Hi, we want to bid on a framework tender from a group of power-grid operators. They need a long-range FPV quadcopter to carry tools, sensors and pilot lines out to pylons that a truck can't reach, and to fly inspections without a load. Expect about 2,000 a year. The score is mostly price, so aim for a build cost under 650 euros without the battery.

It has to lift up to 7 kg, in loads of all shapes. Their permit stops at 11 kg take-off mass, and they want 8 minutes in the air at that mass. Keep the craft itself under 2.8 kg without battery. It rides ready to fly on a van shelf, so it must stay within 900 by 850 mm with the rotors sweeping. They already own eight-cell lithium packs, 33.6 V full and up to 2.5 kg each. The packs have no common plug, so we may fit our own to their leads. Their ground stations use 915 MHz for control and 5.8 GHz for video, both licensed, and the link should hold to 10 km in clear sight.

They fly in dry weather from -20 to +40 °C. The pilot sets the camera by hand before take-off, anywhere from level to at least 35 degrees up. Crews land on gravel and break things, so they must be able to change a propeller or a broken arm in the field with hand tools and no soldering.

**Design reasoning**

**What 11 kg asks of four rotors**

At 11 kg each rotor carries 11 × 9.81 / 4 = 27 N in a hover. To climb and correct in wind I want nearly twice that, so each drive is sized for about 51 N and the structure for 52 N. Four times 51 N against 108 N of weight is a ratio of 1.9.

The masses conflict. A 2.6 kg craft, 7 kg of payload and a 2.5 kg pack make 12.1 kg. The permit therefore allows 7 kg with a 1.4 kg pack, or 5.9 kg with the heaviest one. The motors must still bear 12.1 kg, because somebody will fly it.

**Rotor size inside the van shelf**

For a given thrust and blade shape, power falls as the diameter grows, while torque rises with it. I take 330 mm, or 13 inches. Motor axes 480 mm apart across and 414 mm lengthwise give a swept outline of 810 by 744 mm, with 150 and 84 mm between the discs.

A 254 mm rotor would need 330/254 = 1.3 times the power, and the flight time worked out below would drop under 8 minutes. A 381 mm rotor also fits the shelf, but it raises the torque by 15 %, past the motor's steady rating at 12.1 kg, and asks for longer arms. A 457 mm rotor would overlap its neighbour within 850 mm.

**Arms that come off one at a time**

A one-piece frame has fewer joints, but one broken arm scraps it. So there are four separate flat arms, 23 mm wide and 8 mm thick, clamped between a 3 mm base plate and the 3 mm floor of the body. Each has two M4 bolts, 31 mm apart.

The arms don't aim at the middle. Each pair butts on the centre plane, 45 mm ahead of or behind it. If all four met in the middle, the screws of the board stack would have to pass through their roots.

**Cheap plates, stiff arms**

The price aim decides the material of the plates. They and the camera cheeks are phenolic laminate, which costs far less than carbon sheet. It also insulates under the high-current board and does not screen the aerials.

For the arms it would be too weak. At the outer bolt the stress is 52 × 244 / ((23 − 4.2) × 8² / 6) = 63 MPa, and about twice that at the hole's edge, against about 100 MPa in bending. Nor would it be stiff. With 7 GPa an arm would rise 27 × 244³ / (3 × 7000 × 981) = 19 mm in a loaded hover. With about 0.3 kg at its end it would swing at roughly 11 Hz, which is slow enough to disturb the attitude control, and a craft that can't be steadied may fall on someone.

So the arms are carbon, with fibres along and across them. At 50 GPa they bend 19 × 7 / 50 = 2.7 mm and swing at 11 × √(50 / 7) = 29 Hz, and they bear at least 400 MPa in bending. They stay first on the flight-test list.

**A direct drive with the thrust on its lower bearing**

A gearbox would add wear and parts, so each propeller sits on its own outrunner. The stator is 58 mm across and 8 mm high, wound for 380 rpm per volt, or 0.025 N m per ampere. The motor gives 0.7 N m steady and 1.1 N m peak. The hover needs 1.1 × 27/51 = 0.58 N m at 11 kg, and 0.64 N m at 12.1 kg.

Two 6 × 13 × 5 mm bearings sit in a turned aluminium base. Thrust pulls the bell upward, so a washer and screw in the shaft's lower end carry it through an O-ring to the lower bearing. The shaft slides through both bearings, and the bell comes off once that screw is out. At the top it stands 2 mm, or two threads, past the propeller nut at its tallest, 8 mm. A nut that ended flush with the shaft might work loose.

The bell is a 7075 cap pressed and bonded into a steel ring. At -20 °C the aluminium shrinks 62 × 11.6e-6 × 40 = 0.029 mm away from the steel, so the spigot is 0.08 mm oversize.

**Load below, battery above**

Payloads of any shape hang in two 20 mm straps through four slots in the base plate. The battery is strapped over a studded rubber pad on the top plate, 4 mm thick, so that it clears the screw heads.

Legs would add mass and catch the load. Instead, soft guards under the motors serve as feet. Even with the arms unbent, the base plate then stands only 5 mm off the ground, so any real payload needs a launch stand. A craft that lands on its load can tip with its propellers turning, so the arms need stiff legs after all, longer than the deepest load, which the operators must name.

**Camera and radio**

The camera hangs between two cheeks, with a screw and disc spring at each side. At 90 N, friction on the spacers alone gives 2 × 90 × 0.15 × 2.3 = 62 N mm. The 30 g camera can exert at most 0.3 × 36 = 11 N mm. It turns from level to 40 degrees.

At 10 km and 5.8 GHz the path loses 128 dB. The 3 W (35 dBm) transmitter therefore arrives at −93 dBm before aerial gain, and the ground station needs a directional aerial. The video aerial stands on the tail block, and the 915 MHz dipole crosses the tail.

**Currents and heat**

A loaded hover draws about 70 A and full throttle 185 A. The socket is rated for 150 A steady and 200 A peak. It comes with its own plug, which goes on the pack's lead.

One four-channel controller lies low in the body. Three 3 mm leads run from each motor along the arm, under a moulded cover. The main feed has no fuse, since a blown one would drop the craft. The controller has no heat sink and relies on air through the open frame. In still air its losses, estimated at 42 W, would take it far beyond what its solder bears. That would drop the craft, so it needs a heat sink, sized at +40 °C in a hover's air for the 42 × (0.64 / 0.58)² = 51 W of 12.1 kg. Only 5 mm is free under the board, so both boards must rise to make room.

**Making 2,000 a year**

Flat parts are routed from sheet without tooling, with rounded inner corners for the cutter. One arm outline serves all four places, because two are turned over. The arms' edges are sanded, so that the carbon doesn't cut ties or leads.

Guards (8,000 a year) and propellers (4,000 of each hand) justify injection moulds, as do the wire covers and the tail block. These need draft and even walls. Motor parts are turned, so their bearing and press fits come from the lathe or grinder. Bearings, wound stators, magnets, camera, radios, standoffs and screws are bought.

**Assembly and field repair**

The floor gets its press nuts, stack screws and standoffs first. The arms and base plate follow, upside down in a nest that sets the diagonals. Then come guards and motors, controller, covers and ties, flight controller, radios, tail and camera. The top plate, pad, aerial and propellers go on last.

To change an arm, a crew cuts two ties, lifts the cover, takes out four motor screws and two arm bolts, and slackens the other arm bolts. The motor stays on its leads. A propeller needs one M6 nut. A new stator must be soldered, which is a bench job.

**Check against the brief**

- Payload 7 kg: met on motor torque and arm strength, but only with a pack of 1.4 kg or less under the permit. The clamped arm roots are to be load-tested, and the load needs the legs.
- Take-off mass 11 kg: met with that split; 7 kg with the heaviest pack is 12.1 kg and breaks it. The split already makes 11 kg, so what legs and heat sink weigh must come off the pack or the load.
- 8 minutes at 11 kg: to be tested. A 2.5 kg pack at 170 Wh/kg, 80 % used at 2.07 kW, gives about 10 minutes with 5.9 kg of payload. With 7 kg, the 1.4 kg pack gives about 5.5, a miss. Eight minutes need 2070 × 8 / 60 / (170 × 0.8) = 2.03 kg of pack. Will the operators take the 6.37 kg of payload this leaves, less what legs and heat sink weigh?
- Craft under 2.8 kg: to be weighed with legs and heat sink. The parts as modelled come to about 2.53 kg and the leads to about 0.1 kg. That leaves just under 0.2 kg for them, which is tight.
- 900 by 850 mm: met, 810 by 744 mm.
- Eight-cell packs: met, once our plug is fitted.
- Radio bands, 915 MHz and 5.8 GHz: met. The 10 km link is to be tested with the carbon arms, which may screen the aerials.
- -20 to +40 °C: a miss at the warm end until the controller has its heat sink. Its temperature must then be measured in a loaded hover on the first craft. In frost the smallest h7 spigot keeps 0.08 − 0.03 − 0.029 = 0.021 mm of press, less the tolerance of the ring's bore. That isn't set yet and must stay below this figure. Packs give less in the cold, so the flight time at -20 °C must be measured before release.
- Camera tilt: met, 0 to 40 degrees.
- Field repair without soldering: met for arms and propellers.
- Landing on gravel: a miss. The lowest bolt heads clear flat ground by 2.8 mm while the arms are unbent. With a 2.5 kg pack and no payload, each arm carries about 10 N and bends 2.7 × 10 / 27 = 1 mm. That leaves 1.8 mm, and gravel is coarser. The whole 11 kg at rest on one foot puts 63 × 108 / 52 = 131 MPa in the arm, which would break laminate but not carbon. A hard landing loads it more, and is to be tested on the legs.
- Build cost: not costed. Laminate plates, one arm shape and legless feet serve it. The carbon arms raise it, and legs and heat sink will too, so it must be priced before the bid.

The weak spots I accept are no sealing against rain and a lens that stands 8 mm ahead of its cheeks.

**What can still bring it down**

The low feet and the uncooled controller are still in the model that follows. Both hold up its release.

design.py (build123d, millimetres) builds the pieces and their assembly, and ends with product, the parts list, where each made piece names the folder of its shop programs. Its other words: bodies: what moves as one, the first standing still; joins: how the copies of a body hold; joints: a tree, each at 0 in the pose drawn; holds_by: the pair that keeps a setting, or hand, or load; stops: copies that meet at the end of a range; cables: drawn only; order: each copy with the way it comes from, and how far; show: about six seconds of the product at work; in_place: wound, tied or threaded where it sits; carries: the load of its use; yearly: how many are made in a year; spec: the ratings, loads, sizes and flows of such a product; drives: what moves each axis; tools: tool points with their payload; balances: it walks, flies, swims or balances; tolerances: datums, sizes and fits that matter, by piece. Part 1 of 2:

FILE: design.py
"""Long-range FPV quadcopter, 13-inch class. The nose points to -y, so the craft's own left is +x."""
import math

from build123d import *


# ---------------------------------------------------------------- layout
MOTOR_X, MOTOR_Y = 240, 207
ARM_ANGLE = 34  # from the cross axis
ARM_T, PLATE_T = 8, 3
ARM_Z = 8  # underside of the arms, on the guards' feet
STANDOFF_L = 35
ARM_TOP = ARM_Z + ARM_T
BASE_Z = ARM_Z - PLATE_T
DECK_Z = ARM_TOP + PLATE_T
ROOF_Z = DECK_Z + STANDOFF_L
TOP_Z = ROOF_Z + PLATE_T
ARM_COS, ARM_SIN = math.cos(math.radians(ARM_ANGLE)), math.sin(math.radians(ARM_ANGLE))
# name: side in x, side in y, turning sense from above, angle of the first blade
ROTORS = {"front left": (1, -1, -1, 79), "front right": (-1, -1, 1, 101), "rear right": (-1, 1, -1, 19), "rear left": (1, 1, 1, 161)}
M3_CLEAR, M4_CLEAR = 3.2, 4.2
WASHER_D, WASHER_T, LARGE_WASHER_T = 7, 0.5, 0.8  # M3

# ---------------------------------------------------------------- arms
ARM_W, ARM_PAD_D = 23, 62
ARM_FLARE = (66, 26, 17.5)  # starts, ends, half width at the pad
ARM_L = MOTOR_X / ARM_COS - 0.06  # left and right roots butt on the centre plane
ARM_BOLTS = (244, 275)  # from the motor's axis
ARM_SHAFT_HOLE = 16  # takes the motor's pilot
ARM_VENT_D, ARM_VENT_AT = 11, 21  # three holes lighten the motor pad
MOTOR_PCD = 30  # motor face: four M4 on a 30 mm circle
PRESS_NUT_HOLE, PRESS_NUT_SHANK, PRESS_NUT_H = 5.4, 2.5, 2  # M4, with a knurled shank
PRESS_NUT_D, BOLT_CAP_D, BOLT_CAP_H = 8, 10, 4  # caps keep the motor leads off the outer bolts' ends

# ---------------------------------------------------------------- plates; outlines are the +x half, as (x, y, corner radius)
NOSE_POST, FRONT_POST, REAR_POST, TAIL_POST = (30, -192.5), (40, -94), (40, 36), (24, 140)
CHEEK_X, CHEEK_T = 24, 2.5
CHEEK_SLOT = CHEEK_T + 0.2
CHEEK_TABS = ((-204, -194), (-178, -166))  # in the middle plate
NOSE_Y, LENS_NOTCH_Y, CHEEK_NOTCH_Y = -199, -195, -192
TOP_OUTLINE = [(29, 146, 7), (43.5, 88, 60), (49.5, 32, 8), (33, 15, 10), (33.5, -74, 4), (50, -88, 8), (42.5, -156, 60), (38.3, NOSE_Y, 6),
               (CHEEK_X - 0.1 + CHEEK_SLOT, NOSE_Y, 1), (CHEEK_X - 0.1 + CHEEK_SLOT, CHEEK_NOTCH_Y, 1.1), (CHEEK_X - 0.1, CHEEK_NOTCH_Y, 1.1),
               (CHEEK_X - 0.1, NOSE_Y, 1), (13.5, NOSE_Y, 1.5), (13.5, LENS_NOTCH_Y, 1.5)]
TOP_WINDOWS = [
    [(6.8, 128.5, 1.5), (22, 126.5, 5), (22.8, 103, 6), (14.5, 94.5, 2.5), (7, 103, 10)],
    [(26.5, 94.5, 1.3), (20.5, 86, 5), (26, 62, 40), (33.5, 50, 1.3), (37, 50.5, 1.3), (34.5, 64, 30)],
    [(12.8, 57, 1.2), (16.9, 32, 20), (16.9, -2, 1.5), (24.5, -2, 1.5), (24.5, 12, 20), (21.3, 43, 15), (15.7, 58, 1.2)],
    [(14.5, -119.3, 1.2), (5.8, -125.8, 1.2), (23.4, -145.5, 1.2), (34, -136.7, 1.2)],
    [(38.3, -153, 2.5), (30.8, -156, 2.5), (29.3, -182.5, 3), (36.3, -182.5, 3)]]
SLOT_BEVEL_ENDS, SLOT_BEVEL = ((23.9, -144.1), (32.5, -137)), 2.5  # the line and depth of the bevel at each slanted slot's outer end
DIPOLE_Y, DIPOLE_FEED = 202, (54, 10)
TONGUE_W, TONGUE_Y = 14, 188
MIDDLE_OUTLINE = [(TONGUE_W / 2, DIPOLE_Y + DIPOLE_FEED[1] / 2, 2), (TONGUE_W / 2, TONGUE_Y, 4), (31.3, TONGUE_Y, 3), (32.5, 173, 30), (39.5, 153, 10),
                  (47, 108, 30), (47, 74, 6), (54.5, 67, 6), (54.5, 45, 6), (47, 34, 6), (47, 11, 2.5), (49, 9, 1.5), (49, -9, 1.5), (47, -11, 2.5),
                  (47, -35, 3), (54.5, -39, 6), (54.5, -57, 6), (47, -61, 3), (47, -110, 30), (44, -156, 60), (39, -209, 6)]
MIDDLE_LUG = [(42.8, 133, 2.5), (49, 131, 2.5), (49, 124, 2), (45.2, 119, 4)]  # on the -x side only
MIDDLE_SLOT = [(39.3, -157, 3), (31.8, -157, 3), (30.5, -184.5, 3), (37.5, -184.5, 3)]
CAMERA_WINDOW = (30, -191.5, -171)  # width, front and rear edge: the camera's back dips into it
STACK_WINDOW = 18
VTX_Y = 109  # the video transmitter's middle
MIDDLE_WINDOWS = [(-92, 44, 40), (-158, 30, 14), (VTX_Y, 22, 22), (146, 26, 22)]  # middle, width, length
BASE_OUTLINE = [(8, 64, 10), (38, 85, 6), (46, 77, 6), (46, 58, 8), (36, 40, 12),  # the rear half
                (36, -38, 12), (65, -74, 1.5), (58, -83, 3), (46, -77, 6), (38, -85, 6), (8, -64, 10)]
STRAP_X, STRAP_Y, STRAP_SLOT = 27, 18, (3.5, 22)  # two 20 mm straps hold the payload
STACK_ACCESS_D = M4_CLEAR  # a 2 mm key reaches the stack screws through the base plate
FRONT_LIP_T, REAR_LIP_T = 2.5, 1.5
FRONT_LIP_OUTLINE = [(22, -196, 6), (26, -186.5, 3), (36.5, -186.5, 3), (38, -209, 6)]
REAR_LIP_OUTLINE = [(30, 150, 6), (30, 133, 6), (12, 137, 8)]
PAD_T = 4  # the battery lies 1.5 above the top screws' heads
PAD_SEAM_Y, PAD_SEAM_W, PAD_SEAM_DEEP = -36, 1.2, 2
PAD_OUTLINE = [(6.5, 97, 5), (9.3, 72, 40), (12.3, 56, 40), (16.5, 32, 30), (16.5, 6, 10), (13.7, -4, 6), (13.7, PAD_SEAM_Y, 1.5), (32, -57, 8),
               (30.5, -73, 30), (12.7, -118.5, 8), (0, -126, 8)]
PAD_GRID, PAD_GROOVE, PAD_GROOVE_DEEP, PAD_BORDER = 4, 1, 1, 2.8
STANDOFF_FLATS, STANDOFF_THREAD = 5.5, 9  # hexagon standoffs M3, which a spanner holds

# ---------------------------------------------------------------- camera
CAMERA_Y, CAMERA_W, CAMERA_H, CAMERA_L = -186, 28, 26, 16  # full-size 28 mm FPV case
CAMERA_Z = DECK_Z + CAMERA_H / 2
LENS_BARREL_D, LENS_D, LENS_FROM, LENS_TO = 22, 26, 26, 36
CAMERA_TILT = 40
DISC_D, DISC_T, DISC_FITTED = 8, 0.3, 0.4  # disc springs keep the tilt's friction
CHEEK_FRONT, CHEEK_BACK = -214, -160

# ---------------------------------------------------------------- motor; heights from the arm's top
BELL_D, BELL_WALL_TOP, BELL_RIM_Z, PROP_SEAT_Z = 66, 26, 27.5, 35
PROP_SEAT_D, SERRATIONS, SERRATION_FROM, SERRATION_DEEP = 28, 24, 5, 0.3  # the seat's face knurl drives the propeller
BELL_SLOT_R, BELL_SLOTS, BELL_LONG_SLOT, BELL_SHORT_SLOT, BELL_SLOT_CORNER = (21.5, 26.5), 6, 29, 12, 1.6
RING_BORE, RING_Z, RING_TOP = 62, 10.5, 23.5  # a wall of 2 carries the magnets' flux below the steel's knee
SPIGOT_D, SPIGOT_BORE, SPIGOT_Z, CAP_ROOF_Z = RING_BORE + 0.08, 59, 20, 28.5  # h7, pressed and bonded into the flux ring's ground bore
POLES, MAGNET_W, MAGNET_H, MAGNET_TOP, AIR_GAP, GLUE_LINE = 14, 9, 9, 21, 0.4, 0.03  # wider magnets would saturate the ring
MAGNET_NOTCH = MAGNET_W + 0.2
TEETH, STATOR_D, STATOR_BORE, STATOR_Z, STATOR_H = 12, 58, 18, 12.5, 8
YOKE_D, TOOTH_W, TOOTH_TIP, SLOT_MOUTH = 30, 4.5, 1.5, 2.4
COIL_R, COIL_BUILD, LEAD_OUT_R = (17, 26.5), (1.9, 3), 27
BEARING_BORE, BEARING_D, BEARING_W, BEARING_SPLIT, BALL_D, BALL_PCD = 6, 13, 5, 8.2, 2, 9.5  # bearing 686
TUBE_TOP, LOWER_BEARING_Z, TUBE_BORE, STATOR_SHOULDER_D = 24, 3.5, 11, 22
FLANGE_D, FLANGE_T, SCALLOP_R, SCALLOP_AT = 42, 6, 9, 22
PILOT_D, PILOT_L = ARM_SHAFT_HOLE - 0.2, 2  # centres the motor on its arm
SHAFT_D, SHAFT_TOP, COLLAR_D, HUB_BORE, HUB_PRESS = 6, 62, 8, 6.5, 0.03  # the shaft ends two threads past the tallest propeller nut
BEARING_SEAT_D = BEARING_D - 0.012  # N7 for bearing 686; it takes 5 um of the bearing's 8 to 13 um of play (MC4)
JOURNAL_D = BEARING_BORE - 0.009  # g5: the shaft slides through both bearings, so the bell drops in and pulls off by hand
RETAINER_THREAD, RETAINER_DRILL = 6.5, 9
O_RING_CORD, O_RING_FITTED = 1, 0.8  # under the lower bearing, it takes up the bell's end play
SHAFT_FOOT = LOWER_BEARING_Z - O_RING_FITTED
BELL_PUTTY = (1.5, 3.5, 4)  # thick, wide, high: each bell is spun on a balancing machine and trimmed to 0.5 g mm between its magnets

# ---------------------------------------------------------------- propeller, 13 x 5.5 inch
PROP_R, BLADES = 165, 3  # evenly spaced
PROP_PITCH, ROOT_ANGLE = 140, 30  # with these wide blades it gives 51 N at the motor's peak
HUB_D, HUB_H, HUB_WALL, HUB_BOSS_D, HUB_RIB, PROP_BORE, DRAFT = 30, 14, 3, 12, 2, 6.05, 1
BLADE = [(11, 17, 4.2), (18, 21, 4.2), (27, 28.5, 4.1), (38, 35, 4), (52, 38.5, 3.8), (66, 38.5, 3.6), (82, 36.3, 3.3), (100, 33, 3),
         (118, 28.6, 2.6), (136, 23.7, 2.2), (152, 18.5, 1.9), (167, 12.6, 1.6)]  # radius, width from above, thickness
HUB_PUTTY_D, HUB_PUTTY_H, HUB_PUTTY_AT = 5, 6, 9  # each propeller is balanced on an arbor to 0.5 g mm by putty in the hub's pockets
BLADE_EDGE, TIP_HALF, TIP_CORNER = 0.8, 5, 4
ROOT_FILLET, HUB_ROUND_TOP, HUB_ROUND_FOOT = 1.25, 1, 0.6  # each blade blends into the hub
PROP_WASHER_D, PROP_WASHER_T, PROP_WASHER_TOP, PROP_WASHER_RIM, PROP_WASHER_BORE = 22, 3, 15, 1.2, 6.2
PROP_NUT_Z = PROP_SEAT_Z + HUB_H + PROP_WASHER_T

# ---------------------------------------------------------------- guard, wire cover, tie
GUARD_D, GUARD_FLOOR, GUARD_RIM, GUARD_GAP, FOOT_D, FOOT_WALL = 68.5, 2, 2, 42, 54, 3
BUSH_D, BUSH_FLANGE_D, BUSH_FLANGE_T = 7, 10, 0.8  # the motor screws clamp through these, not through the soft guard
GUARD_GRIP = 0.3  # on diameter: the guard keeps its bushes and stays on the arm until its screws are in
COVER_FROM, COVER_TO, COVER_HOOD, COVER_SLOT_AT = 27.5, 226, 217.5, 61
COVER_W, COVER_TOP_W, COVER_H, COVER_HOOD_H, COVER_WALL = 17, 11.5, 5.5, 8.5, 1.3
PEG_AT, PEG_Y, PEG_D, PEG_L, PEG_HOLE = 46, 6.6, 2.1, 3.5, 2.5
TIE_AT, TIE_W, TIE_T = 215, 3.6, 1.2
SMALL_TIE_W, SMALL_TIE_T, SMALL_TIE_HEAD = 2.5, 1, (4.4, 4.6, 3.6)
MOTOR_TIE_AT, MOTOR_TIE_Y, MOTOR_TIE_HOLE = 30.5, 10.3, 3.2  # through the arm, under the bell
LEAD_TIE_Y, LEAD_TIE_SPAN = -130, 6  # holds the camera's lead on the floor

# ---------------------------------------------------------------- tail
TAIL_OUTLINE = [(34, 132), (33, 173), (29, 218)]
TAIL_WALL, TAIL_STEP_Y, TAIL_STEP, TAIL_SLEEVE_D, TAIL_SLEEVE_L = 2.5, 172, 3, 11, 14
SHUT_OFF = 3  # the open front leans back so far, since the mould's halves shut on each other there
TAIL_SLIT_Y, TAIL_SLIT, TAIL_PANEL_Y, TAIL_PANEL = 148.5, (38, 2.4), 207.5, (20, 7, 0.4)
TAIL_BOSS, TAIL_BOSS_D, TAIL_POST_L, INSERT_D, INSERT_L = (21.5, 181), 7.6, 28, 4, 6  # two posts hold the roof under the antenna to the floor
TAIL_FIN = [(29, 205, 0), (29, 152, 0), (39.5, 152, 1), (46, 160, 1)]
POWER_Y, POWER_MOUTH, POWER_SCREW_X, POWER_PIN_X, POWER_PIN_D = 163, (34, 14), 23, 10, 7  # sold as a pair: its plug goes on the battery's lead
POWER_POST_L, POWER_FLANGE_T, POWER_BODY_Z, POWER_CUP_Z = 28, 4, 42, 33  # two posts take the plug's push and pull to the floor
POWER_FLANGE_Z = DECK_Z + POWER_POST_L + POWER_FLANGE_T
COAX_Y, COAX_D, COAX_PITCH, COAX_NUT_D, COAX_NUT_H = 194, 11, 0.9, 18, 2.5  # TNC bulkhead socket, with its ring nut outside
COAX_FLATS, COAX_HEX_H = 16, 4  # its hexagon sits in a pocket under the roof, which takes the antenna's torque
COAX_Z = ROOF_Z + TAIL_STEP
DIPOLE_L, DIPOLE_D, DIPOLE_SLEEVE_L, DIPOLE_SLEEVE_D = 108, 3.2, 80, 7.5
ANTENNA_HEAD, ANTENNA_HEAD_D, ANTENNA_HEAD_H = (-36, 127, 82), 30, 16

# ---------------------------------------------------------------- electronics
STACK = 30.5  # the standard board pattern, M3
ESC_T, FC_T, GROMMET_HOLE, GROMMET_D, GROMMET_FLANGE, STACK_NUT_H = 2, 1.6, 4.2, 6.5, 2.8, 2.4
ESC_Z = DECK_Z + STACK_NUT_H + GROMMET_FLANGE
FC_Z = ESC_Z + ESC_T + 2 * GROMMET_FLANGE
ESC_OUTLINE = [(23, 45, 2), (23, 39.5, 1.5), (35, 39.5, 2), (35, 32, 1.5), (46, 32, 1.5), (46, -32, 1.5), (35, -32, 1.5), (35, -39.5, 2), (24, -39.5, 1.5), (24, -60, 2)]
FC_W, FC_L = 41, 56
TERMINAL, TERMINAL_HOLE, TERMINAL_X, TERMINAL_PITCH = (10, 9.3, 4), 5, 40, 10.5
TERMINAL_KEY, TERMINAL_KEY_HOLE = (3.3, 3), 1.7  # a second pin keeps each terminal square while its lead is soldered
PHASE_TERMINALS = [(sx * TERMINAL_X, sy * (2.5 - k) * TERMINAL_PITCH) for sx, sy, *_ in ROTORS.values() for k in range(3)]
BATTERY_TERMINALS = [(13, 39), (-13, 39)]  # plus, minus
CAPACITOR_D, CAPACITOR_H, CAPACITOR_BASE, CAPACITOR_PITCH, CAPACITOR_ROWS = 10, 16.5, (10.3, 10.3, 2), 11.5, (-38.5, -52.2)
CAPACITORS = [(k * CAPACITOR_PITCH, y) for y, row in zip(CAPACITOR_ROWS, ((-1.5, 1.5), (-1.5, -0.5, 0.5, 1.5))) for k in row]
SOCKET_L, SOCKET_H = 4.25, 2.9  # JST SH, side entry
# pins, place of the mouth and the way it faces (0: toward -y), height of the board's top
FC_MOUTH, FC_TOP = FC_L / 2 - 1, FC_Z + FC_T
SOCKETS = {"esc": (8, 4.2, -31, 0, ESC_Z + ESC_T), "harness": (8, 4.2, -FC_MOUTH, 0, FC_TOP), "camera": (4, -6.4, -FC_MOUTH, 0, FC_TOP),
           "video": (5, 4.8, FC_MOUTH, 180, FC_TOP), "radio": (4, -3.9, FC_MOUTH, 180, FC_TOP), "gps": (6, -13, FC_MOUTH, 180, FC_TOP)}
SIGNAL_D = 0.9  # 28 AWG
VTX_W, VTX_H = 37, 12
RECEIVER, RECEIVER_Y = (13, 20, 4.5), 178

UP = (Align.CENTER, Align.CENTER, Align.MIN)
DOWN = (Align.CENTER, Align.CENTER, Align.MAX)
TAN_DRAFT = math.tan(math.radians(DRAFT))


def pair(x, y):
    return [(x, y), (-x, y)]


def square(side, y=0):
    return [(sx * side / 2, y + sy * side / 2) for sx in (1, -1) for sy in (1, -1)]


def both_sides(half):
    return half + [(-x, *rest) for x, *rest in half[::-1] if x]


def flipped(points):
    return [(-x, *rest) for x, *rest in points[::-1]]


def rounded(points, plane=Plane.XY):
    """A polygon from (x, y) or (x, y, corner radius)."""
    with BuildSketch(plane) as shape:
        with BuildLine():
            FilletPolyline([p[:2] for p in points], radius=[p[2] if len(p) > 2 else 0 for p in points], close=True)
        make_face()
    return shape.sketch


def prism(points, height, z=0, taper=0, mode=Mode.ADD):
    """Extrudes a rounded polygon upward in the part that is being built."""
    face = rounded(points, Plane.XY.offset(z)).face()
    return extrude(face if face.normal_at().Z > 0 else -face, amount=height, taper=taper, mode=mode)


def turned(profile, mode=Mode.ADD):
    """Revolves a profile of (radius, z) about z in the part that is being built."""
    return revolve(rounded(profile, Plane.XZ).face(), Axis.Z, mode=mode)


def holes(places, d):
    with Locations(*places):
        Cylinder(d / 2, 200, mode=Mode.SUBTRACT)


def on_arm(sx, sy, along, across=0):
    """The place so far from a motor's axis toward the root, and so far across toward the craft's waist."""
    return sx * (MOTOR_X - along * ARM_COS + across * ARM_SIN), sy * (MOTOR_Y - along * ARM_SIN - across * ARM_COS)


POSTS = [p for post in (NOSE_POST, FRONT_POST, REAR_POST, TAIL_POST) for p in pair(*post)]
BOLTS = [on_arm(sx, sy, along) for sx, sy, *_ in ROTORS.values() for along in ARM_BOLTS]
MOTOR_HOLES = square(MOTOR_PCD / math.sqrt(2))


# ================================================================ frame
def make_top_plate():
    with BuildPart() as plate:
        prism(both_sides(TOP_OUTLINE), PLATE_T)
        for window in TOP_WINDOWS:
            for side in (window, flipped(window)):
                prism(side, PLATE_T, mode=Mode.SUBTRACT)
        with BuildSketch(Plane.XY.offset(PLATE_T)):
            for ends in (SLOT_BEVEL_ENDS, flipped(SLOT_BEVEL_ENDS)):
                SlotCenterPoint((Vector(ends[0]) + Vector(ends[1])) / 2, ends[0], 2 * SLOT_BEVEL)
        extrude(amount=0.05 - SLOT_BEVEL, taper=45, mode=Mode.SUBTRACT)
        holes(POSTS, M3_CLEAR)
    return plate.part


def make_middle_plate():  # the floor of the body
    with BuildPart() as plate:
        lug = next(k for k, (_, y, _) in enumerate(MIDDLE_OUTLINE) if y < MIDDLE_LUG[0][1])
        prism(MIDDLE_OUTLINE + flipped(MIDDLE_OUTLINE[:lug] + MIDDLE_LUG + MIDDLE_OUTLINE[lug:]), PLATE_T)
        for side in (MIDDLE_SLOT, flipped(MIDDLE_SLOT)):
            prism(side, PLATE_T, mode=Mode.SUBTRACT)
        with BuildSketch():
            RectangleRounded(STACK_WINDOW, STACK_WINDOW, 3)
            width, front, rear = CAMERA_WINDOW
            with Locations((0, (front + rear) / 2)):
                RectangleRounded(width, rear - front, 1.2)
            for y, width, length in MIDDLE_WINDOWS:
                with Locations((0, y)):
                    RectangleRounded(width, length, 5)
            for front, rear in CHEEK_TABS:
                with Locations(*pair(CHEEK_X + CHEEK_T / 2, (front + rear) / 2)):
                    RectangleRounded(CHEEK_SLOT, rear - front + 2, 1.1)
            with Locations((0, DIPOLE_Y - (DIPOLE_FEED[1] + CHEEK_SLOT) / 2)):
                RectangleRounded(TIE_W + 2.4, CHEEK_SLOT, 1.1)
            with Locations(*pair((LEAD_TIE_SPAN + CHEEK_SLOT) / 2, LEAD_TIE_Y)):
                RectangleRounded(CHEEK_SLOT, TIE_W + 2.4, 1.1)
        extrude(amount=PLATE_T, mode=Mode.SUBTRACT)
        holes(POSTS + pair(POWER_SCREW_X, POWER_Y) + pair(*TAIL_BOSS) + square(STACK) + square(STACK, VTX_Y), M3_CLEAR)
        holes(BOLTS, PRESS_NUT_HOLE)
    return plate.part


def make_base_plate():  # clamps the arm roots from below
    with BuildPart() as plate:
        prism(both_sides(BASE_OUTLINE), PLATE_T)
        with BuildSketch():
            with GridLocations(2 * STRAP_X, 2 * STRAP_Y, 2, 2):
                RectangleRounded(*STRAP_SLOT, 1.5)
        extrude(amount=PLATE_T, mode=Mode.SUBTRACT)
        holes(BOLTS, M4_CLEAR)
        holes(square(STACK), STACK_ACCESS_D)
    return plate.part


def make_front_lip():  # skid under the nose
    with BuildPart() as lip:
        prism(both_sides(FRONT_LIP_OUTLINE), FRONT_LIP_T)
        holes(pair(*NOSE_POST), M3_CLEAR)
    return lip.part


def make_rear_lip():
    with BuildPart() as lip:
        prism(both_sides(REAR_LIP_OUTLINE), REAR_LIP_T)
        holes(pair(*TAIL_POST), M3_CLEAR)
    return lip.part


def make_arm():  # origin on the motor's axis, root toward +x; two of the four are turned over
    start, end, half = ARM_FLARE
    mitre = ARM_W / 2 * ARM_SIN / ARM_COS
    with BuildPart() as arm:
        with BuildSketch() as outline:
            Circle(ARM_PAD_D / 2)
            add(rounded([(0, -half), (end - 2, -half), (start, -ARM_W / 2, 100), (ARM_L - mitre, -ARM_W / 2, 2), (ARM_L + mitre, ARM_W / 2, 2),
                         (start, ARM_W / 2, 100), (end - 2, half), (0, half)]))
            fillet(outline.vertices().filter_by_position(Axis.X, end - 2, end + 2), 8)
        extrude(amount=ARM_T)
        holes([(0, 0)], ARM_SHAFT_HOLE)
        holes([(0, ARM_VENT_AT), (-ARM_VENT_AT, 0), (0, -ARM_VENT_AT)], ARM_VENT_D)
        holes(MOTOR_HOLES + [(along, 0) for along in ARM_BOLTS], M4_CLEAR)
        holes([(PEG_AT, PEG_Y), (PEG_AT, -PEG_Y)], PEG_HOLE)
        holes([(MOTOR_TIE_AT, MOTOR_TIE_Y), (MOTOR_TIE_AT, -MOTOR_TIE_Y)], MOTOR_TIE_HOLE)
    return arm.part


def make_cheek():  # lies flat: x is the craft's y, and y the height over the middle plate
    (a, b), (c, d) = CHEEK_TABS
    height, tab, relief = STANDOFF_L, PLATE_T - 0.2, 1.1
    with BuildPart() as cheek:
        prism([(CHEEK_FRONT + 5, 0, 2), (a, 0, relief), (a, -tab, 0.6), (b, -tab, 0.6), (b, 0, relief), (c, 0, relief), (c, -tab, 0.6), (d, -tab, 0.6),
               (d, 0, relief), (CHEEK_BACK, 0, 2), (CHEEK_BACK, 10, 4), (-172, 20, 6), (-174, height, 2), (CHEEK_NOTCH_Y - 1, height, relief),
               (CHEEK_NOTCH_Y - 1, height + PLATE_T, 0.8), (-203, height + PLATE_T, 3), (CHEEK_FRONT, 24, 6), (CHEEK_FRONT, 6, 4)], CHEEK_T)
        holes([(CAMERA_Y, CAMERA_Z - DECK_Z)], M3_CLEAR)
        with BuildSketch():
            with Locations((-204, 15), (-190, 26)):
                SlotOverall(13, 4, rotation=35)
        extrude(amount=CHEEK_T, mode=Mode.SUBTRACT)
    return cheek.part


def pad_half_width(y):
    return next((x0 + (x1 - x0) * (y - y0) / (y1 - y0) for (x0, y0, _), (x1, y1, _) in zip(PAD_OUTLINE, PAD_OUTLINE[1:]) if y1 <= y <= y0), 0)


def make_battery_pad():  # diamond studs grip the battery; a seam parts strip and shield
    step, stud, floor = PAD_GRID / math.sqrt(2), PAD_GRID - PAD_GROOVE, PAD_T - PAD_GROOVE_DEEP
    grid = [(i * step, PAD_SEAM_Y + j * step) for i in range(-12, 13) for j in range(-30, 47) if j and (i + j) % 2]
    with BuildPart() as pad:
        prism(both_sides(PAD_OUTLINE), floor)
        with Locations(*[(x, y, floor) for x, y in grid if abs(x) + PAD_BORDER < pad_half_width(y)]):
            Box(stud, stud, PAD_GROOVE_DEEP, rotation=(0, 0, 45), align=UP)
        with Locations((0, PAD_SEAM_Y, PAD_T)):
            Box(4 * pad_half_width(PAD_SEAM_Y), PAD_SEAM_W, PAD_SEAM_DEEP, align=DOWN, mode=Mode.SUBTRACT)
    return pad.part


def cover_section(x, height, wall=0):
    slope = (COVER_W - COVER_TOP_W) / 2 / COVER_H
    foot, top = COVER_W / 2 - wall * math.hypot(1, slope), COVER_TOP_W / 2 - wall * (math.hypot(1, slope) - slope)
    corner = 0.6 if wall else 1.5
    return rounded([(-foot, 0), (foot, 0), (top, height - wall, corner), (-top, height - wall, corner)], Plane.YZ.offset(x)).face()


def cover_body(wall=0, past=0):
    rows = [(COVER_FROM - past, COVER_H), (COVER_HOOD, COVER_H), (COVER_TO - 2, COVER_HOOD_H), (COVER_TO + past, COVER_HOOD_H)]
    with BuildPart() as body:
        loft([cover_section(x, height, wall) for x, height in rows], ruled=True)
    return body.part


def make_wire_cover():  # origin on the motor's axis, at the arm's top
    with BuildPart() as cover:
        add(cover_body())
        add(cover_body(COVER_WALL, 1), mode=Mode.SUBTRACT)
        with Locations((PEG_AT, PEG_Y, 0), (PEG_AT, -PEG_Y, 0)):  # pegs place it on the arm, and two ties hold it down
            Cylinder(PEG_D / 2, PEG_L - 0.5, align=DOWN)
            with Locations((0, 0, 0.5 - PEG_L)):
                Cone(PEG_D / 2 - 0.3, PEG_D / 2, 0.5, align=DOWN)
        for side in (1, -1):
            extrude(rounded([(side * 5.1, 0), (side * 8, 0), (side * 5.6, 4.4), (side * 4.7, 4.4)], Plane.YZ.offset(PEG_AT)).face(), amount=PEG_D / 2 + 0.2, both=True)
        with Locations((COVER_SLOT_AT, 0, COVER_H)):  # drain and sight slot
            Box(1.6, 8, 2 * COVER_WALL + 1, mode=Mode.SUBTRACT)
    return cover.part


def make_motor_guard():  # origin on the motor's axis, at the arm's underside
    seat, r, foot, top = (ARM_PAD_D - GUARD_GRIP) / 2, GUARD_D / 2, FOOT_D / 2, ARM_T + GUARD_RIM
    with BuildPart() as guard:
        turned([(ARM_SHAFT_HOLE / 2, 0), (ARM_SHAFT_HOLE / 2, -GUARD_FLOOR), (foot - FOOT_WALL, -GUARD_FLOOR, 0.8), (foot - FOOT_WALL + 0.3, -ARM_Z, 0.8),
                (foot - 0.3, -ARM_Z, 0.8), (foot, -GUARD_FLOOR, 0.8), (r - 0.1, -GUARD_FLOOR, 1.5), (r, 0), (r - 0.3, top, 1.4), (seat + 0.2, top, 1), (seat, 0)])
        extrude(rounded([(-GUARD_GAP / 2, 0), (GUARD_GAP / 2, 0), (GUARD_GAP / 2 + 1, top + 1), (-GUARD_GAP / 2 - 1, top + 1)], Plane.YZ).face(),
                amount=r + 1, dir=(1, 0, 0), mode=Mode.SUBTRACT)  # the arm's way out
        with Locations((MOTOR_TIE_AT - SMALL_TIE_W, 0, -GUARD_FLOOR - 0.1)):  # room for the tie
            Box(10, 2 * MOTOR_TIE_Y + 5, GUARD_FLOOR + 0.2, align=(Align.MIN, Align.CENTER, Align.MIN), mode=Mode.SUBTRACT)
        holes(MOTOR_HOLES, BUSH_D - GUARD_GRIP)
    return guard.part


def make_guard_bush():  # its end bears on the arm at z = 0
    bore, r, flange = M4_CLEAR / 2, BUSH_D / 2, BUSH_FLANGE_D / 2
    with BuildPart() as bush:
        turned([(bore, 0), (bore, -GUARD_FLOOR - BUSH_FLANGE_T), (flange, -GUARD_FLOOR - BUSH_FLANGE_T), (flange, -GUARD_FLOOR), (r, -GUARD_FLOOR), (r, -0.3), (r - 0.3, 0)])
    return bush.part


def tail_body(wall=0):
    """The tail block's outside, or with a wall its room, which is open in front."""
    (x0, y0), (x1, y1), (x2, y2) = TAIL_OUTLINE
    height = STANDOFF_L - wall
    with BuildPart() as body:
        prism(both_sides([(x0 - wall, y0), (x1 - wall, y1, 40), (x2 - wall, y2 - wall, 5 - wall)]), height + TAIL_STEP, taper=DRAFT)
        step = TAIL_STEP_Y + wall / 2
        extrude(rounded([(y0 - 20, height), (step, height, 1), (step + 2, height + TAIL_STEP + 0.5), (y0 - 20, height + TAIL_STEP + 0.5)], Plane.YZ).face(),
                amount=50, both=True, mode=Mode.SUBTRACT)
        split(bisect_by=Plane((0, y0, 0), z_dir=(0, 1, -math.tan(math.radians(SHUT_OFF)))))
        if not wall:
            fillet([e for e in body.faces().sort_by(Axis.Z)[-1].edges() if e.center().Y > step + 3], 1.5)
    return body.part


def power_mouth(grow=0):
    """The socket's keyed outline: one end round, one square."""
    x, y = POWER_MOUTH[0] / 2 + grow, POWER_MOUTH[1] / 2 + grow
    return [(-x, POWER_Y - y, 3 + grow), (x, POWER_Y - y, y - 0.3), (x, POWER_Y + y, y - 0.3), (-x, POWER_Y + y, 3 + grow)]


def make_tail_block():  # stands on the middle plate, open below and in front
    with BuildPart() as tail:
        add(tail_body())
        prism(TAIL_FIN, TAIL_WALL)
        add(tail_body(TAIL_WALL), mode=Mode.SUBTRACT)
        x, y = TAIL_POST
        under = STANDOFF_L - TAIL_WALL
        with Locations(*[(px, py, under + 0.5) for px, py in pair(x, y)]):  # sleeves for the rear standoffs
            Cone(TAIL_SLEEVE_D / 2 - 0.4, TAIL_SLEEVE_D / 2, TAIL_SLEEVE_L, align=DOWN)
        for side in (1, -1):
            extrude(rounded([(y - 1.2, under + 0.5), (y - 0.9, under + 1.5 - TAIL_SLEEVE_L), (y + 0.9, under + 1.5 - TAIL_SLEEVE_L), (y + 1.2, under + 0.5)],
                            Plane.YZ.offset(side * (x + 5.8))).face(), amount=2, both=True)
        holes(pair(x, y), STANDOFF_FLATS / math.cos(math.radians(30)) + 0.1)
        roof, (boss_x, boss_y) = under + TAIL_STEP, TAIL_BOSS
        with Locations(*from_above(pair(*TAIL_BOSS), TAIL_POST_L)):
            Cone(TAIL_BOSS_D / 2, TAIL_BOSS_D / 2 + 0.2, roof + 0.5 - TAIL_POST_L, align=UP)
        for side in (1, -1):
            extrude(rounded([(boss_y - 1, roof + 0.5), (boss_y - 0.8, TAIL_POST_L + 1), (boss_y + 0.8, TAIL_POST_L + 1), (boss_y + 1, roof + 0.5)],
                            Plane.YZ.offset(side * (boss_x + 6))).face(), amount=3, both=True)
        with Locations(*from_above(pair(*TAIL_BOSS), TAIL_POST_L)):
            Cylinder(INSERT_D / 2, roof - TAIL_POST_L, align=UP, mode=Mode.SUBTRACT)
        with BuildSketch(Plane((0, COAX_Y, roof - COAX_HEX_H))):
            RegularPolygon(COAX_FLATS / 2 + 2, 6, major_radius=False)
        extrude(amount=COAX_HEX_H + 0.5, taper=-DRAFT)
        with BuildSketch(Plane((0, COAX_Y, roof))):
            RegularPolygon(COAX_FLATS / 2, 6, major_radius=False)
        extrude(amount=-COAX_HEX_H, mode=Mode.SUBTRACT)
        with BuildSketch(Plane((0, TAIL_SLIT_Y, STANDOFF_L))):
            SlotOverall(*TAIL_SLIT)
        extrude(amount=-TAIL_WALL, mode=Mode.SUBTRACT)
        with BuildSketch(Plane((0, TAIL_PANEL_Y, STANDOFF_L + TAIL_STEP))):
            RectangleRounded(*TAIL_PANEL[:2], 1)
        extrude(amount=-TAIL_PANEL[2], mode=Mode.SUBTRACT)
        prism(power_mouth(0.2), 10, z=under - 1, mode=Mode.SUBTRACT)
        holes(pair(POWER_SCREW_X, POWER_Y), WASHER_D + 0.5)
        holes([(0, COAX_Y)], COAX_D + 0.3)
        add(dipole_notch(), mode=Mode.SUBTRACT)
    return tail.part


def dipole_notch():
    r = DIPOLE_SLEEVE_D / 2 + 0.1
    with BuildPart() as notch:
        extrude(rounded([(DIPOLE_Y - r - 0.3, 0), (DIPOLE_Y + r + 0.3, 0), (DIPOLE_Y + r, 2 * r - 0.1, r - 0.1), (DIPOLE_Y - r, 2 * r - 0.1, r - 0.1)], Plane.YZ).face(), amount=36, both=True)
    return notch.part


# ================================================================ motor, 12 teeth and 14 poles
def make_motor_base():
    tube, shoulder, flange, seat, bore = STATOR_BORE / 2 - GLUE_LINE, STATOR_SHOULDER_D / 2, FLANGE_D / 2, BEARING_SEAT_D / 2, TUBE_BORE / 2
    with BuildPart() as base:
        turned([(seat + 0.4, -PILOT_L), (PILOT_D / 2 - 0.4, -PILOT_L), (PILOT_D / 2, 0.4 - PILOT_L), (PILOT_D / 2, 0),
                (flange - 0.4, 0), (flange, 0.4), (flange, FLANGE_T - 0.4), (flange - 0.4, FLANGE_T), (shoulder, FLANGE_T, 0.8), (shoulder, STATOR_Z),
                (tube, STATOR_Z), (tube, TUBE_TOP - 0.5), (tube - 0.5, TUBE_TOP), (seat + 0.3, TUBE_TOP), (seat, TUBE_TOP - 0.3), (seat, TUBE_TOP - BEARING_W),
                (bore, TUBE_TOP - BEARING_W), (bore, LOWER_BEARING_Z + BEARING_W), (seat, LOWER_BEARING_Z + BEARING_W), (seat, 0.4 - PILOT_L)])
        with PolarLocations(SCALLOP_AT, 4):  # air and leads pass between the four feet
            Cylinder(SCALLOP_R, 2 * FLANGE_T + 2, mode=Mode.SUBTRACT)
        holes(MOTOR_HOLES, 4)
    return base.part


def bell_slot(span):
    inner, outer = BELL_SLOT_R
    with BuildSketch() as slot:
        Circle(outer)
        Circle(inner, mode=Mode.SUBTRACT)
        rise = 2 * outer * math.tan(math.radians(span / 2))
        Polygon((0, 0), (2 * outer, -rise), (2 * outer, rise), mode=Mode.INTERSECT)
        fillet(slot.vertices(), BELL_SLOT_CORNER)
    return slot.sketch


CAP_OUTSIDE = [(PROP_SEAT_D / 2 - 0.4, PROP_SEAT_Z), (PROP_SEAT_D / 2, PROP_SEAT_Z - 0.4), (PROP_SEAT_D / 2, 30.5), (27, BELL_RIM_Z + 0.5), (27.5, BELL_RIM_Z),
               (BELL_D / 2 - 2.5, BELL_RIM_Z), (BELL_D / 2, BELL_WALL_TOP)]
CAP_INSIDE = [(SPIGOT_BORE / 2, SPIGOT_Z), (SPIGOT_BORE / 2, 24.5), (27.5, 25.5), (12, CAP_ROOF_Z), (HUB_BORE / 2 + 0.3, CAP_ROOF_Z), (HUB_BORE / 2, CAP_ROOF_Z + 0.3)]


def make_bell_cap():
    with BuildPart() as cap:
        turned(CAP_OUTSIDE + [(BELL_D / 2, RING_TOP), (SPIGOT_D / 2, RING_TOP), (SPIGOT_D / 2, SPIGOT_Z + 0.4), (SPIGOT_D / 2 - 0.4, SPIGOT_Z)] + CAP_INSIDE + [(HUB_BORE / 2, PROP_SEAT_Z)])
        with BuildSketch(Plane.XY.offset(RING_TOP)):
            with PolarLocations(0, BELL_SLOTS):
                add(bell_slot(BELL_LONG_SLOT))
            with PolarLocations(0, BELL_SLOTS, 180 / BELL_SLOTS):
                add(bell_slot(BELL_SHORT_SLOT))
        extrude(amount=10, mode=Mode.SUBTRACT)
        with BuildPart(mode=Mode.PRIVATE) as groove:
            with BuildSketch(Plane.XY.offset(PROP_SEAT_Z + 0.1)):
                SlotCenterPoint((SERRATION_FROM + PROP_SEAT_D / 4, 0), (SERRATION_FROM, 0), 2 * SERRATION_DEEP + 0.3)
            extrude(amount=-SERRATION_DEEP - 0.1, taper=45)
        with PolarLocations(0, SERRATIONS):
            add(groove.part, mode=Mode.SUBTRACT)
        with Locations((0, 0, MAGNET_TOP)):  # notches space the magnets
            with PolarLocations(SPIGOT_BORE / 2, POLES):
                Box(8, MAGNET_NOTCH, 2, align=DOWN, mode=Mode.SUBTRACT)
    return cap.part


def make_flux_ring():
    r, bore = BELL_D / 2, RING_BORE / 2
    with BuildPart() as ring:
        turned([(bore, RING_Z), (r - 0.3, RING_Z), (r, RING_Z + 0.3), (r, RING_TOP - 0.3), (r - 0.3, RING_TOP), (bore + 0.3, RING_TOP), (bore, RING_TOP - 0.3)])
    return ring.part


SHAFT_THREAD_FROM = PROP_NUT_Z - 3
SHAFT_SEAT_TOP = PROP_SEAT_Z - 0.5


def make_motor_shaft():  # the collar rests on the upper bearing, and the nut, at 2.5 N m, clamps propeller and cap against it
    r, journal, collar, seat, foot = SHAFT_D / 2, JOURNAL_D / 2, COLLAR_D / 2, (HUB_BORE + HUB_PRESS) / 2, SHAFT_FOOT
    with BuildPart() as shaft:
        turned([(0, foot + RETAINER_DRILL), (1.25, foot + RETAINER_DRILL - 0.75), (1.25, foot + RETAINER_THREAD), (1.5, foot + RETAINER_THREAD), (1.5, foot),
                (journal - 0.3, foot), (journal, foot + 0.3), (journal, TUBE_TOP), (collar, TUBE_TOP), (collar, CAP_ROOF_Z), (seat, CAP_ROOF_Z),
                (seat, SHAFT_SEAT_TOP - 0.5), (r, SHAFT_SEAT_TOP), (r, SHAFT_TOP - 0.6), (r - 0.6, SHAFT_TOP), (1.2, SHAFT_TOP), (0, SHAFT_TOP - 2.08)])
    return shaft.part


def make_magnet():
    with BuildPart() as magnet:
        with BuildSketch(Plane.XY.offset(MAGNET_TOP - MAGNET_H)):
            Circle(RING_BORE / 2 - GLUE_LINE)
            Circle(STATOR_D / 2 + AIR_GAP, mode=Mode.SUBTRACT)
            Rectangle(RING_BORE, MAGNET_W, align=(Align.MIN, Align.CENTER), mode=Mode.INTERSECT)
        extrude(amount=MAGNET_H)
    return magnet.part


def make_bell_putty():  # a dab on the flux ring's bore; its place and size differ from bell to bell
    thick, wide, high = BELL_PUTTY
    with BuildPart() as putty:
        with BuildSketch(Plane.XY.offset(MAGNET_TOP - MAGNET_H)):
            Circle(RING_BORE / 2)
            Circle(RING_BORE / 2 - thick, mode=Mode.SUBTRACT)
            Rectangle(RING_BORE, wide, align=(Align.MIN, Align.CENTER), mode=Mode.INTERSECT)
        extrude(amount=high)
    return putty.part


def make_stator_core():  # a bonded stack of 0.2 mm laminations, drawn solid
    r = STATOR_D / 2
    with BuildPart() as core:
        with BuildSketch(Plane.XY.offset(STATOR_Z)):
            Circle(r)
            Circle(r - TOOTH_TIP, mode=Mode.SUBTRACT)
            with PolarLocations(r, TEETH, 180 / TEETH):
                Rectangle(4 * TOOTH_TIP, SLOT_MOUTH, mode=Mode.SUBTRACT)
            with PolarLocations((r - 0.5) / 2, TEETH):
                Rectangle(r - 0.5, TOOTH_W)
            Circle(YOKE_D / 2)
            Circle(STATOR_BORE / 2, mode=Mode.SUBTRACT)
        extrude(amount=STATOR_H)
    return core.part


def make_stator_windings():  # twelve coils, their links, and the sleeve where the three leads leave toward +x
    middle = STATOR_Z + STATOR_H / 2
    with BuildPart() as coil:
        for r, build in zip(COIL_R, COIL_BUILD):
            with BuildSketch(Plane((r, 0, middle), (0, 1, 0), (1, 0, 0))):
                RectangleRounded(TOOTH_W + 2 * build, STATOR_H + 2 * build - 0.6, build)
        loft()
        with Locations((sum(COIL_R) / 2, 0, middle)):
            Box(20, TOOTH_W, STATOR_H, mode=Mode.SUBTRACT)
    with BuildPart() as windings:
        with PolarLocations(0, TEETH):
            add(coil.part)
        turned([(COIL_R[0] - 1, STATOR_Z - 3, 0.8), (COIL_R[0] + 2, STATOR_Z - 3, 0.8), (COIL_R[0] + 2, STATOR_Z - 0.6), (COIL_R[0] - 1, STATOR_Z - 0.6)])
        extrude(rounded([(COIL_R[0] + 0.5, STATOR_Z - 2), (COIL_R[0] + 0.5, 0.1, 4), (LEAD_OUT_R, 0.1), (LEAD_OUT_R, 3.6), (COIL_R[0] + 4, 3.6, 2), (COIL_R[0] + 4, STATOR_Z - 2)], Plane.XZ).face(),
                amount=5, both=True)
    return windings.part


# ================================================================ propeller
def blade_slope(r):
    return min(PROP_PITCH / (2 * math.pi * r), math.tan(math.radians(ROOT_ANGLE)))


def blade_section(r, width, thick):
    """A flat-bottomed aerofoil that leads toward +y, with a small land at each edge."""
    def at(chord, lift):
        y = width * (0.5 - chord)
        return Vector(r, y, HUB_H / 2 + y * blade_slope(r) + lift)
    chords, fullness = (0, 0.06, 0.17, 0.33, 0.55, 0.8, 1), (0, 0.5, 0.86, 1, 0.86, 0.45, 0)
    belly = thick - BLADE_EDGE
    upper = [at(c, BLADE_EDGE / 2 + 0.85 * belly * f) for c, f in zip(chords, fullness)]
    lower = [at(c, -BLADE_EDGE / 2 - 0.15 * belly * f) for c, f in zip(chords, fullness)]
    return Face(Wire([Edge.make_spline(upper, parameters=list(chords)), Edge.make_line(upper[-1], lower[-1]),
                      Edge.make_spline(lower, parameters=list(chords)), Edge.make_line(lower[0], upper[0])]))


def make_propeller_ccw():
    r, middle, lean = HUB_D / 2, HUB_H / 2, HUB_H / 2 * TAN_DRAFT
    deep = HUB_H - HUB_WALL
    with BuildPart() as blade:
        loft([blade_section(*row) for row in BLADE])
        prism([(0, 30), (0, -30), (PROP_R - 25, -30), (PROP_R - 0.1, -TIP_HALF, TIP_CORNER), (PROP_R - 0.1, TIP_HALF, TIP_CORNER), (PROP_R - 25, 30)], 3 * HUB_H, z=-HUB_H, mode=Mode.INTERSECT)
    with BuildPart() as pocket:  # the hub is cored from below between six ribs
        for z in (0, deep):
            inset = z * TAN_DRAFT
            with BuildSketch(Plane.XY.offset(z)) as sector:
                Circle(r - HUB_WALL - inset)
                Circle(HUB_BOSS_D / 2 + inset, mode=Mode.SUBTRACT)
                apex = HUB_RIB + 2 * inset
                Polygon((apex, 0), (apex + r, -r / math.sqrt(3)), (apex + r, r / math.sqrt(3)), mode=Mode.INTERSECT)
                fillet(sector.vertices(), 1)
        loft(ruled=True)
    with BuildPart() as propeller:
        between_blades = Plane.XZ.rotated((0, 0, 180 / BLADES))
        revolve(rounded([(0, -middle), (r - 2 * lean, -middle), (r, middle), (r - 2 * lean, HUB_H + middle), (0, HUB_H + middle)], between_blades).face(), Axis.Z)
        with PolarLocations(0, BLADES):
            add(blade.part)
        fillet(propeller.edges().filter_by(GeomType.BSPLINE).filter_by(lambda e: math.hypot(e.center().X, e.center().Y) < r + 0.1), ROOT_FILLET)
        with Locations(Plane.XY.offset(HUB_H), -Plane.XY):  # the hub's two faces cut through the blends
            Cylinder(r + 1, HUB_H, align=UP, mode=Mode.SUBTRACT)
        fillet(propeller.faces().filter_by(Plane.XY).sort_by(Axis.Z)[-1].edges(), HUB_ROUND_TOP)
        fillet(propeller.faces().filter_by(Plane.XY).sort_by(Axis.Z)[0].edges(), HUB_ROUND_FOOT)
        with PolarLocations(0, 2 * BLADES, 30):
            add(pocket.part, mode=Mode.SUBTRACT)
        holes([(0, 0)], PROP_BORE)
    return propeller.part


def make_propeller_cw():
    with BuildPart() as propeller:
        add(make_propeller_ccw())
        mirror(about=Plane.XZ, mode=Mode.REPLACE)
    return propeller.part


def make_hub_putty():  # on the floor of the pocket that lies toward the light side
    with BuildPart() as putty:
        turned([(0, 0), (HUB_PUTTY_D / 2, 0), (HUB_PUTTY_D / 2, -HUB_PUTTY_H, 1.5), (0, -HUB_PUTTY_H)])
    return putty.part


def make_prop_washer():
    r, bore = PROP_WASHER_D / 2, PROP_WASHER_BORE / 2
    with BuildPart() as washer:
        turned([(bore, 0), (r, 0), (r, PROP_WASHER_RIM), (PROP_WASHER_TOP / 2, PROP_WASHER_T), (bore, PROP_WASHER_T)])
    return washer.part


# ================================================================ boards
def make_speed_controller():
    with BuildPart() as board:
        prism(both_sides(ESC_OUTLINE), ESC_T)
        holes(PHASE_TERMINALS + BATTERY_TERMINALS, TERMINAL_HOLE)
        holes(square(STACK), GROMMET_HOLE)
        holes([(x + TERMINAL_KEY[0], y + TERMINAL_KEY[1]) for x, y in PHASE_TERMINALS + BATTERY_TERMINALS], TERMINAL_KEY_HOLE)
    return board.part


def make_flight_controller():
    with BuildPart() as board:
        prism([(x, y, 3) for x, y in both_sides([(FC_W / 2, FC_L / 2), (FC_W / 2, -FC_L / 2)])], FC_T)
        holes(square(STACK), GROMMET_HOLE)
    return board.part


# ================================================================ bought parts
def make_button_screw(d, length):  # ISO 7380
    head, high, key = {3: (5.7, 1.65, 2), 4: (7.6, 2.2, 2.5)}[d]
    with BuildPart() as screw:
        with BuildSketch(Plane.XZ):
            with BuildLine():
                Polyline((0.2 * head, high), (0, high), (0, -length), (0.38 * d, -length), (d / 2, 0.12 * d - length), (d / 2, 0), (head / 2, 0), (head / 2, 0.15 * high))
                RadiusArc((0.2 * head, high), (head / 2, 0.15 * high), 0.55 * head)
            make_face()
        revolve(axis=Axis.Z)
        with BuildSketch(Plane.XY.offset(high)):
            RegularPolygon(key / 2, 6, major_radius=False)
        extrude(amount=-0.65 * high, mode=Mode.SUBTRACT)
    return screw.part


def make_nut(d, flats, high, collar=0):  # with a collar: nylon insert
    with BuildPart() as nut:
        with BuildSketch():
            RegularPolygon(flats / 2, 6, major_radius=False)
        extrude(amount=high)
        turned([(0, 0), (flats / 2, 0), (0.6 * flats, 0.07 * flats), (0.6 * flats, high - 0.07 * flats), (flats / 2, high), (0, high)], Mode.INTERSECT)
        if collar:
            turned([(0, high), (0.47 * flats, high), (0.47 * flats, high + collar, collar / 2.5), (0, high + collar)])
        holes([(0, 0)], d)
    return nut.part

def make_standoff(length, stud=0):  # with a stud: male-female
    with BuildPart() as standoff:
        Cylinder(0.59 * STANDOFF_FLATS, length, align=UP)
        chamfer(standoff.edges().filter_by(GeomType.CIRCLE), 0.45)
        with BuildSketch():
            RegularPolygon(STANDOFF_FLATS / 2, 6, major_radius=False, rotation=30)
        extrude(amount=length, mode=Mode.INTERSECT)
        Cylinder(1.5, STANDOFF_THREAD, align=UP, mode=Mode.SUBTRACT)
        with Locations((0, 0, length)):
            if stud:
                Cylinder(1.5, stud, align=UP)
            else:
                Cylinder(1.5, STANDOFF_THREAD, align=DOWN, mode=Mode.SUBTRACT)
    return standoff.part


def make_ring(bore, d, high):
    with BuildPart() as ring:
        Cylinder(d / 2, high, align=UP)
        holes([(0, 0)], bore)
    return ring.part


def make_insert():  # heat-set, M3
    with BuildPart() as insert:
        Cylinder(INSERT_D / 2, INSERT_L, align=DOWN)
        holes([(0, 0)], 3)
    return insert.part


def make_o_ring():
    with BuildPart() as ring:
        Torus((BEARING_BORE + O_RING_CORD) / 2, O_RING_CORD / 2)
    return ring.part


def make_disc_spring():  # as fitted
    with BuildPart() as disc:
        turned([(M3_CLEAR / 2, DISC_FITTED - DISC_T), (DISC_D / 2 - 0.6, 0), (DISC_D / 2, 0), (DISC_D / 2, DISC_T), (M3_CLEAR / 2 + 0.6, DISC_FITTED), (M3_CLEAR / 2, DISC_FITTED)])
    return disc.part


def make_outer_ring():  # the shields and the row of balls are drawn as part of it
    r, inner = BEARING_D / 2, BEARING_SPLIT / 2 + 0.05
    with BuildPart() as ring:
        turned([(inner, 0.3), (5.5, 0.3), (5.5, 0), (r, 0, 0.15), (r, BEARING_W, 0.15), (5.5, BEARING_W), (5.5, BEARING_W - 0.3), (inner, BEARING_W - 0.3)])
        with Locations((0, 0, BEARING_W / 2)):
            Torus(BALL_PCD / 2, BALL_D / 2)
    return ring.part


def make_inner_ring():  # the balls hold it by its raceway
    with BuildPart() as ring:
        add(make_ring(BEARING_BORE, BEARING_SPLIT, BEARING_W))
        with Locations((0, 0, BEARING_W / 2)):
            Torus(BALL_PCD / 2, BALL_D / 2 + 0.04, mode=Mode.SUBTRACT)
    return ring.part


def make_press_nut():  # M4; the knurl, 5.6 across, is drawn smooth at its mean diameter
    shank = PRESS_NUT_HOLE / 2 + 0.04
    with BuildPart() as nut:
        turned([(2, -PRESS_NUT_SHANK), (shank - 0.3, -PRESS_NUT_SHANK), (shank, 0.3 - PRESS_NUT_SHANK), (shank, 0),
                (PRESS_NUT_D / 2, 0), (PRESS_NUT_D / 2, PRESS_NUT_H), (2, PRESS_NUT_H)])
    return nut.part


def make_bolt_cap():  # grips a press nut's flange, with room for the bolt's tip
    r, bore, room = BOLT_CAP_D / 2, PRESS_NUT_D / 2 - 0.04, BOLT_CAP_H - 1
    with BuildPart() as cap:
        turned([(bore + 0.3, 0), (r, 0), (r, BOLT_CAP_H, 1.5), (0, BOLT_CAP_H), (0, room), (bore, room, 0.5), (bore, 0.3)])
    return cap.part


def make_grommet(board):  # the board lies on z = 0
    r, waist, top = GROMMET_D / 2, GROMMET_HOLE / 2, board + GROMMET_FLANGE
    with BuildPart() as grommet:
        turned([(1.5, -GROMMET_FLANGE), (r, -GROMMET_FLANGE, 0.5), (r, 0), (waist, 0), (waist, board), (r, board), (r, top, 0.5), (1.5, top)])
    return grommet.part


def round_arm(half, grow):
    """A tie's way under the arm and over the cover; origin at the arm's top."""
    return rounded(both_sides([(half + grow, -ARM_T - grow, grow), (half + grow, grow / 2, grow), (COVER_TOP_W / 2 + grow / 3, COVER_H + grow, 1.5 + grow)]), Plane.YZ).face()


def make_motor_tie():  # its head lies under the arm
    half = MOTOR_TIE_Y - SMALL_TIE_T
    with BuildPart() as tie:
        extrude(round_arm(half, SMALL_TIE_T), amount=SMALL_TIE_W / 2, both=True)
        with Locations((0, 0, -ARM_T)):
            Box(*SMALL_TIE_HEAD, align=DOWN)
        extrude(round_arm(half, 0), amount=SMALL_TIE_W, both=True, mode=Mode.SUBTRACT)
    return tie.part


def make_floor_tie(wide, high):  # round something that lies on the middle plate, and through the plate; origin on the plate's top
    def loop(grow):
        half = wide / 2 + grow
        return rounded(both_sides([(half, -PLATE_T - grow, grow), (half, high + grow, grow)]), Plane.XZ).face()
    with BuildPart() as tie:
        extrude(loop(SMALL_TIE_T), amount=SMALL_TIE_W / 2, both=True)
        with Locations((0, 0, high)):
            Box(*SMALL_TIE_HEAD, align=UP)
        extrude(loop(0), amount=SMALL_TIE_W, both=True, mode=Mode.SUBTRACT)
    return tie.part


def make_root_tie():  # its head points toward +y
    with BuildPart() as tie:
        extrude(round_arm(ARM_W / 2, TIE_T), amount=TIE_W / 2, both=True)
        with Locations((0, ARM_W / 2 + 0.5, -2)):
            Box(TIE_W + 0.6, 5, 3.5, align=(Align.CENTER, Align.MIN, Align.CENTER))
        with Locations((0, ARM_W / 2 + 7.5, -2)):
            head = Box(7, 6, 5, mode=Mode.PRIVATE)
        add(head.fillet(1.5, head.edges()))
        extrude(round_arm(ARM_W / 2, 0), amount=TIE_W, both=True, mode=Mode.SUBTRACT)
    return tie.part


def make_capacitor():  # surface-mount can on a vibration-proof base
    with BuildPart() as capacitor:
        Box(*CAPACITOR_BASE, align=UP)
        chamfer(capacitor.edges().filter_by(Axis.Z).group_by(Axis.Y)[-1], 1.5)
        turned([(0, 0), (CAPACITOR_D / 2, 0), (CAPACITOR_D / 2, CAPACITOR_H, 0.6), (0, CAPACITOR_H)])
    return capacitor.part


def make_terminal():  # tinned copper block that takes one soldered lead; its two pins pass through the board
    with BuildPart() as terminal:
        Box(*TERMINAL, align=UP)
        fillet(terminal.edges().filter_by_position(Axis.Z, 1, 10), 1.2)
        Cylinder(TERMINAL_HOLE / 2 - 0.1, ESC_T + 1, align=DOWN)
        with Locations(TERMINAL_KEY):
            Cylinder(TERMINAL_KEY_HOLE / 2 - 0.1, ESC_T + 1, align=DOWN)
    return terminal.part


def make_socket(pins):  # JST SH: the mouth lies on y = 0 and faces -y
    with BuildPart() as socket:
        Box(pins + 2, SOCKET_L, SOCKET_H, align=(Align.CENTER, Align.MIN, Align.MIN))
        with Locations((0, 0, 0.5)):
            Box(pins + 0.6, 3.2, 1.8, align=(Align.CENTER, Align.MIN, Align.MIN), mode=Mode.SUBTRACT)
    return socket.part


def make_plug(pins):
    with BuildPart() as plug:
        with Locations((0, 0, 0.5)):
            Box(pins + 0.66, 3.2, 1.8, align=(Align.CENTER, Align.MIN, Align.MIN))
        with Locations((0, 0, 0.2)):
            Box(pins + 2, 1.8, 2.6, align=(Align.CENTER, Align.MAX, Align.MIN))
    return plug.part


def make_camera():  # origin on the tilt axis, looking toward -y
    barrel, r = LENS_BARREL_D / 2, LENS_D / 2
    with BuildPart() as camera:
        Box(CAMERA_W, CAMERA_L, CAMERA_H)
        fillet(camera.edges().filter_by(Axis.Y), 3)
        revolve(rounded([(0, 0), (barrel, 0), (barrel, -LENS_FROM), (r, -LENS_FROM, 0.5), (r, -LENS_FROM - 3, 0.4), (r - 0.7, -LENS_FROM - 3.5), (r - 0.7, -LENS_FROM - 6, 1.5),
                         (r - 3.5, -LENS_FROM - 7), (4, -LENS_TO, 14), (0, -LENS_TO)]).face(), Axis.Y)
        with Locations(Plane.YZ.offset(CAMERA_W / 2), Plane.YZ.offset(-CAMERA_W / 2)):
            Cylinder(1.5, 17, mode=Mode.SUBTRACT)
    return camera.part


def make_video_transmitter():  # finned aluminium case, tapped from below
    with BuildPart() as case:
        Box(VTX_W, VTX_W, VTX_H, align=UP)
        fillet(case.edges().filter_by(Axis.Z), 3)
        with Locations((0, 0, VTX_H)):
            with GridLocations(3.4, 1, 8, 1):
                Box(2, VTX_W, 4.5, align=DOWN, mode=Mode.SUBTRACT)
        with Locations(*square(STACK)):
            Cylinder(1.5, 6.5, align=UP, mode=Mode.SUBTRACT)
    return case.part


def make_receiver():  # board in a shrink sleeve
    with BuildPart() as receiver:
        Box(*RECEIVER, align=UP)
        fillet(receiver.edges().filter_by(Axis.Y), 1.2)
    return receiver.part


def make_dipole():  # along x; its flat feed block lies between the tail block's walls
    r, sleeve = DIPOLE_D / 2, DIPOLE_SLEEVE_D / 2
    with BuildPart() as dipole:
        revolve(rounded(both_sides([(DIPOLE_L / 2, 0), (DIPOLE_L / 2, r - 0.3, 1), (DIPOLE_SLEEVE_L / 2 + 1, r + 0.3), (DIPOLE_SLEEVE_L / 2, sleeve, 0.6)])).face(), Axis.X)
        with BuildSketch():
            RectangleRounded(*DIPOLE_FEED, 1.5)
        extrude(amount=sleeve - 0.5, both=True)
    return dipole.part
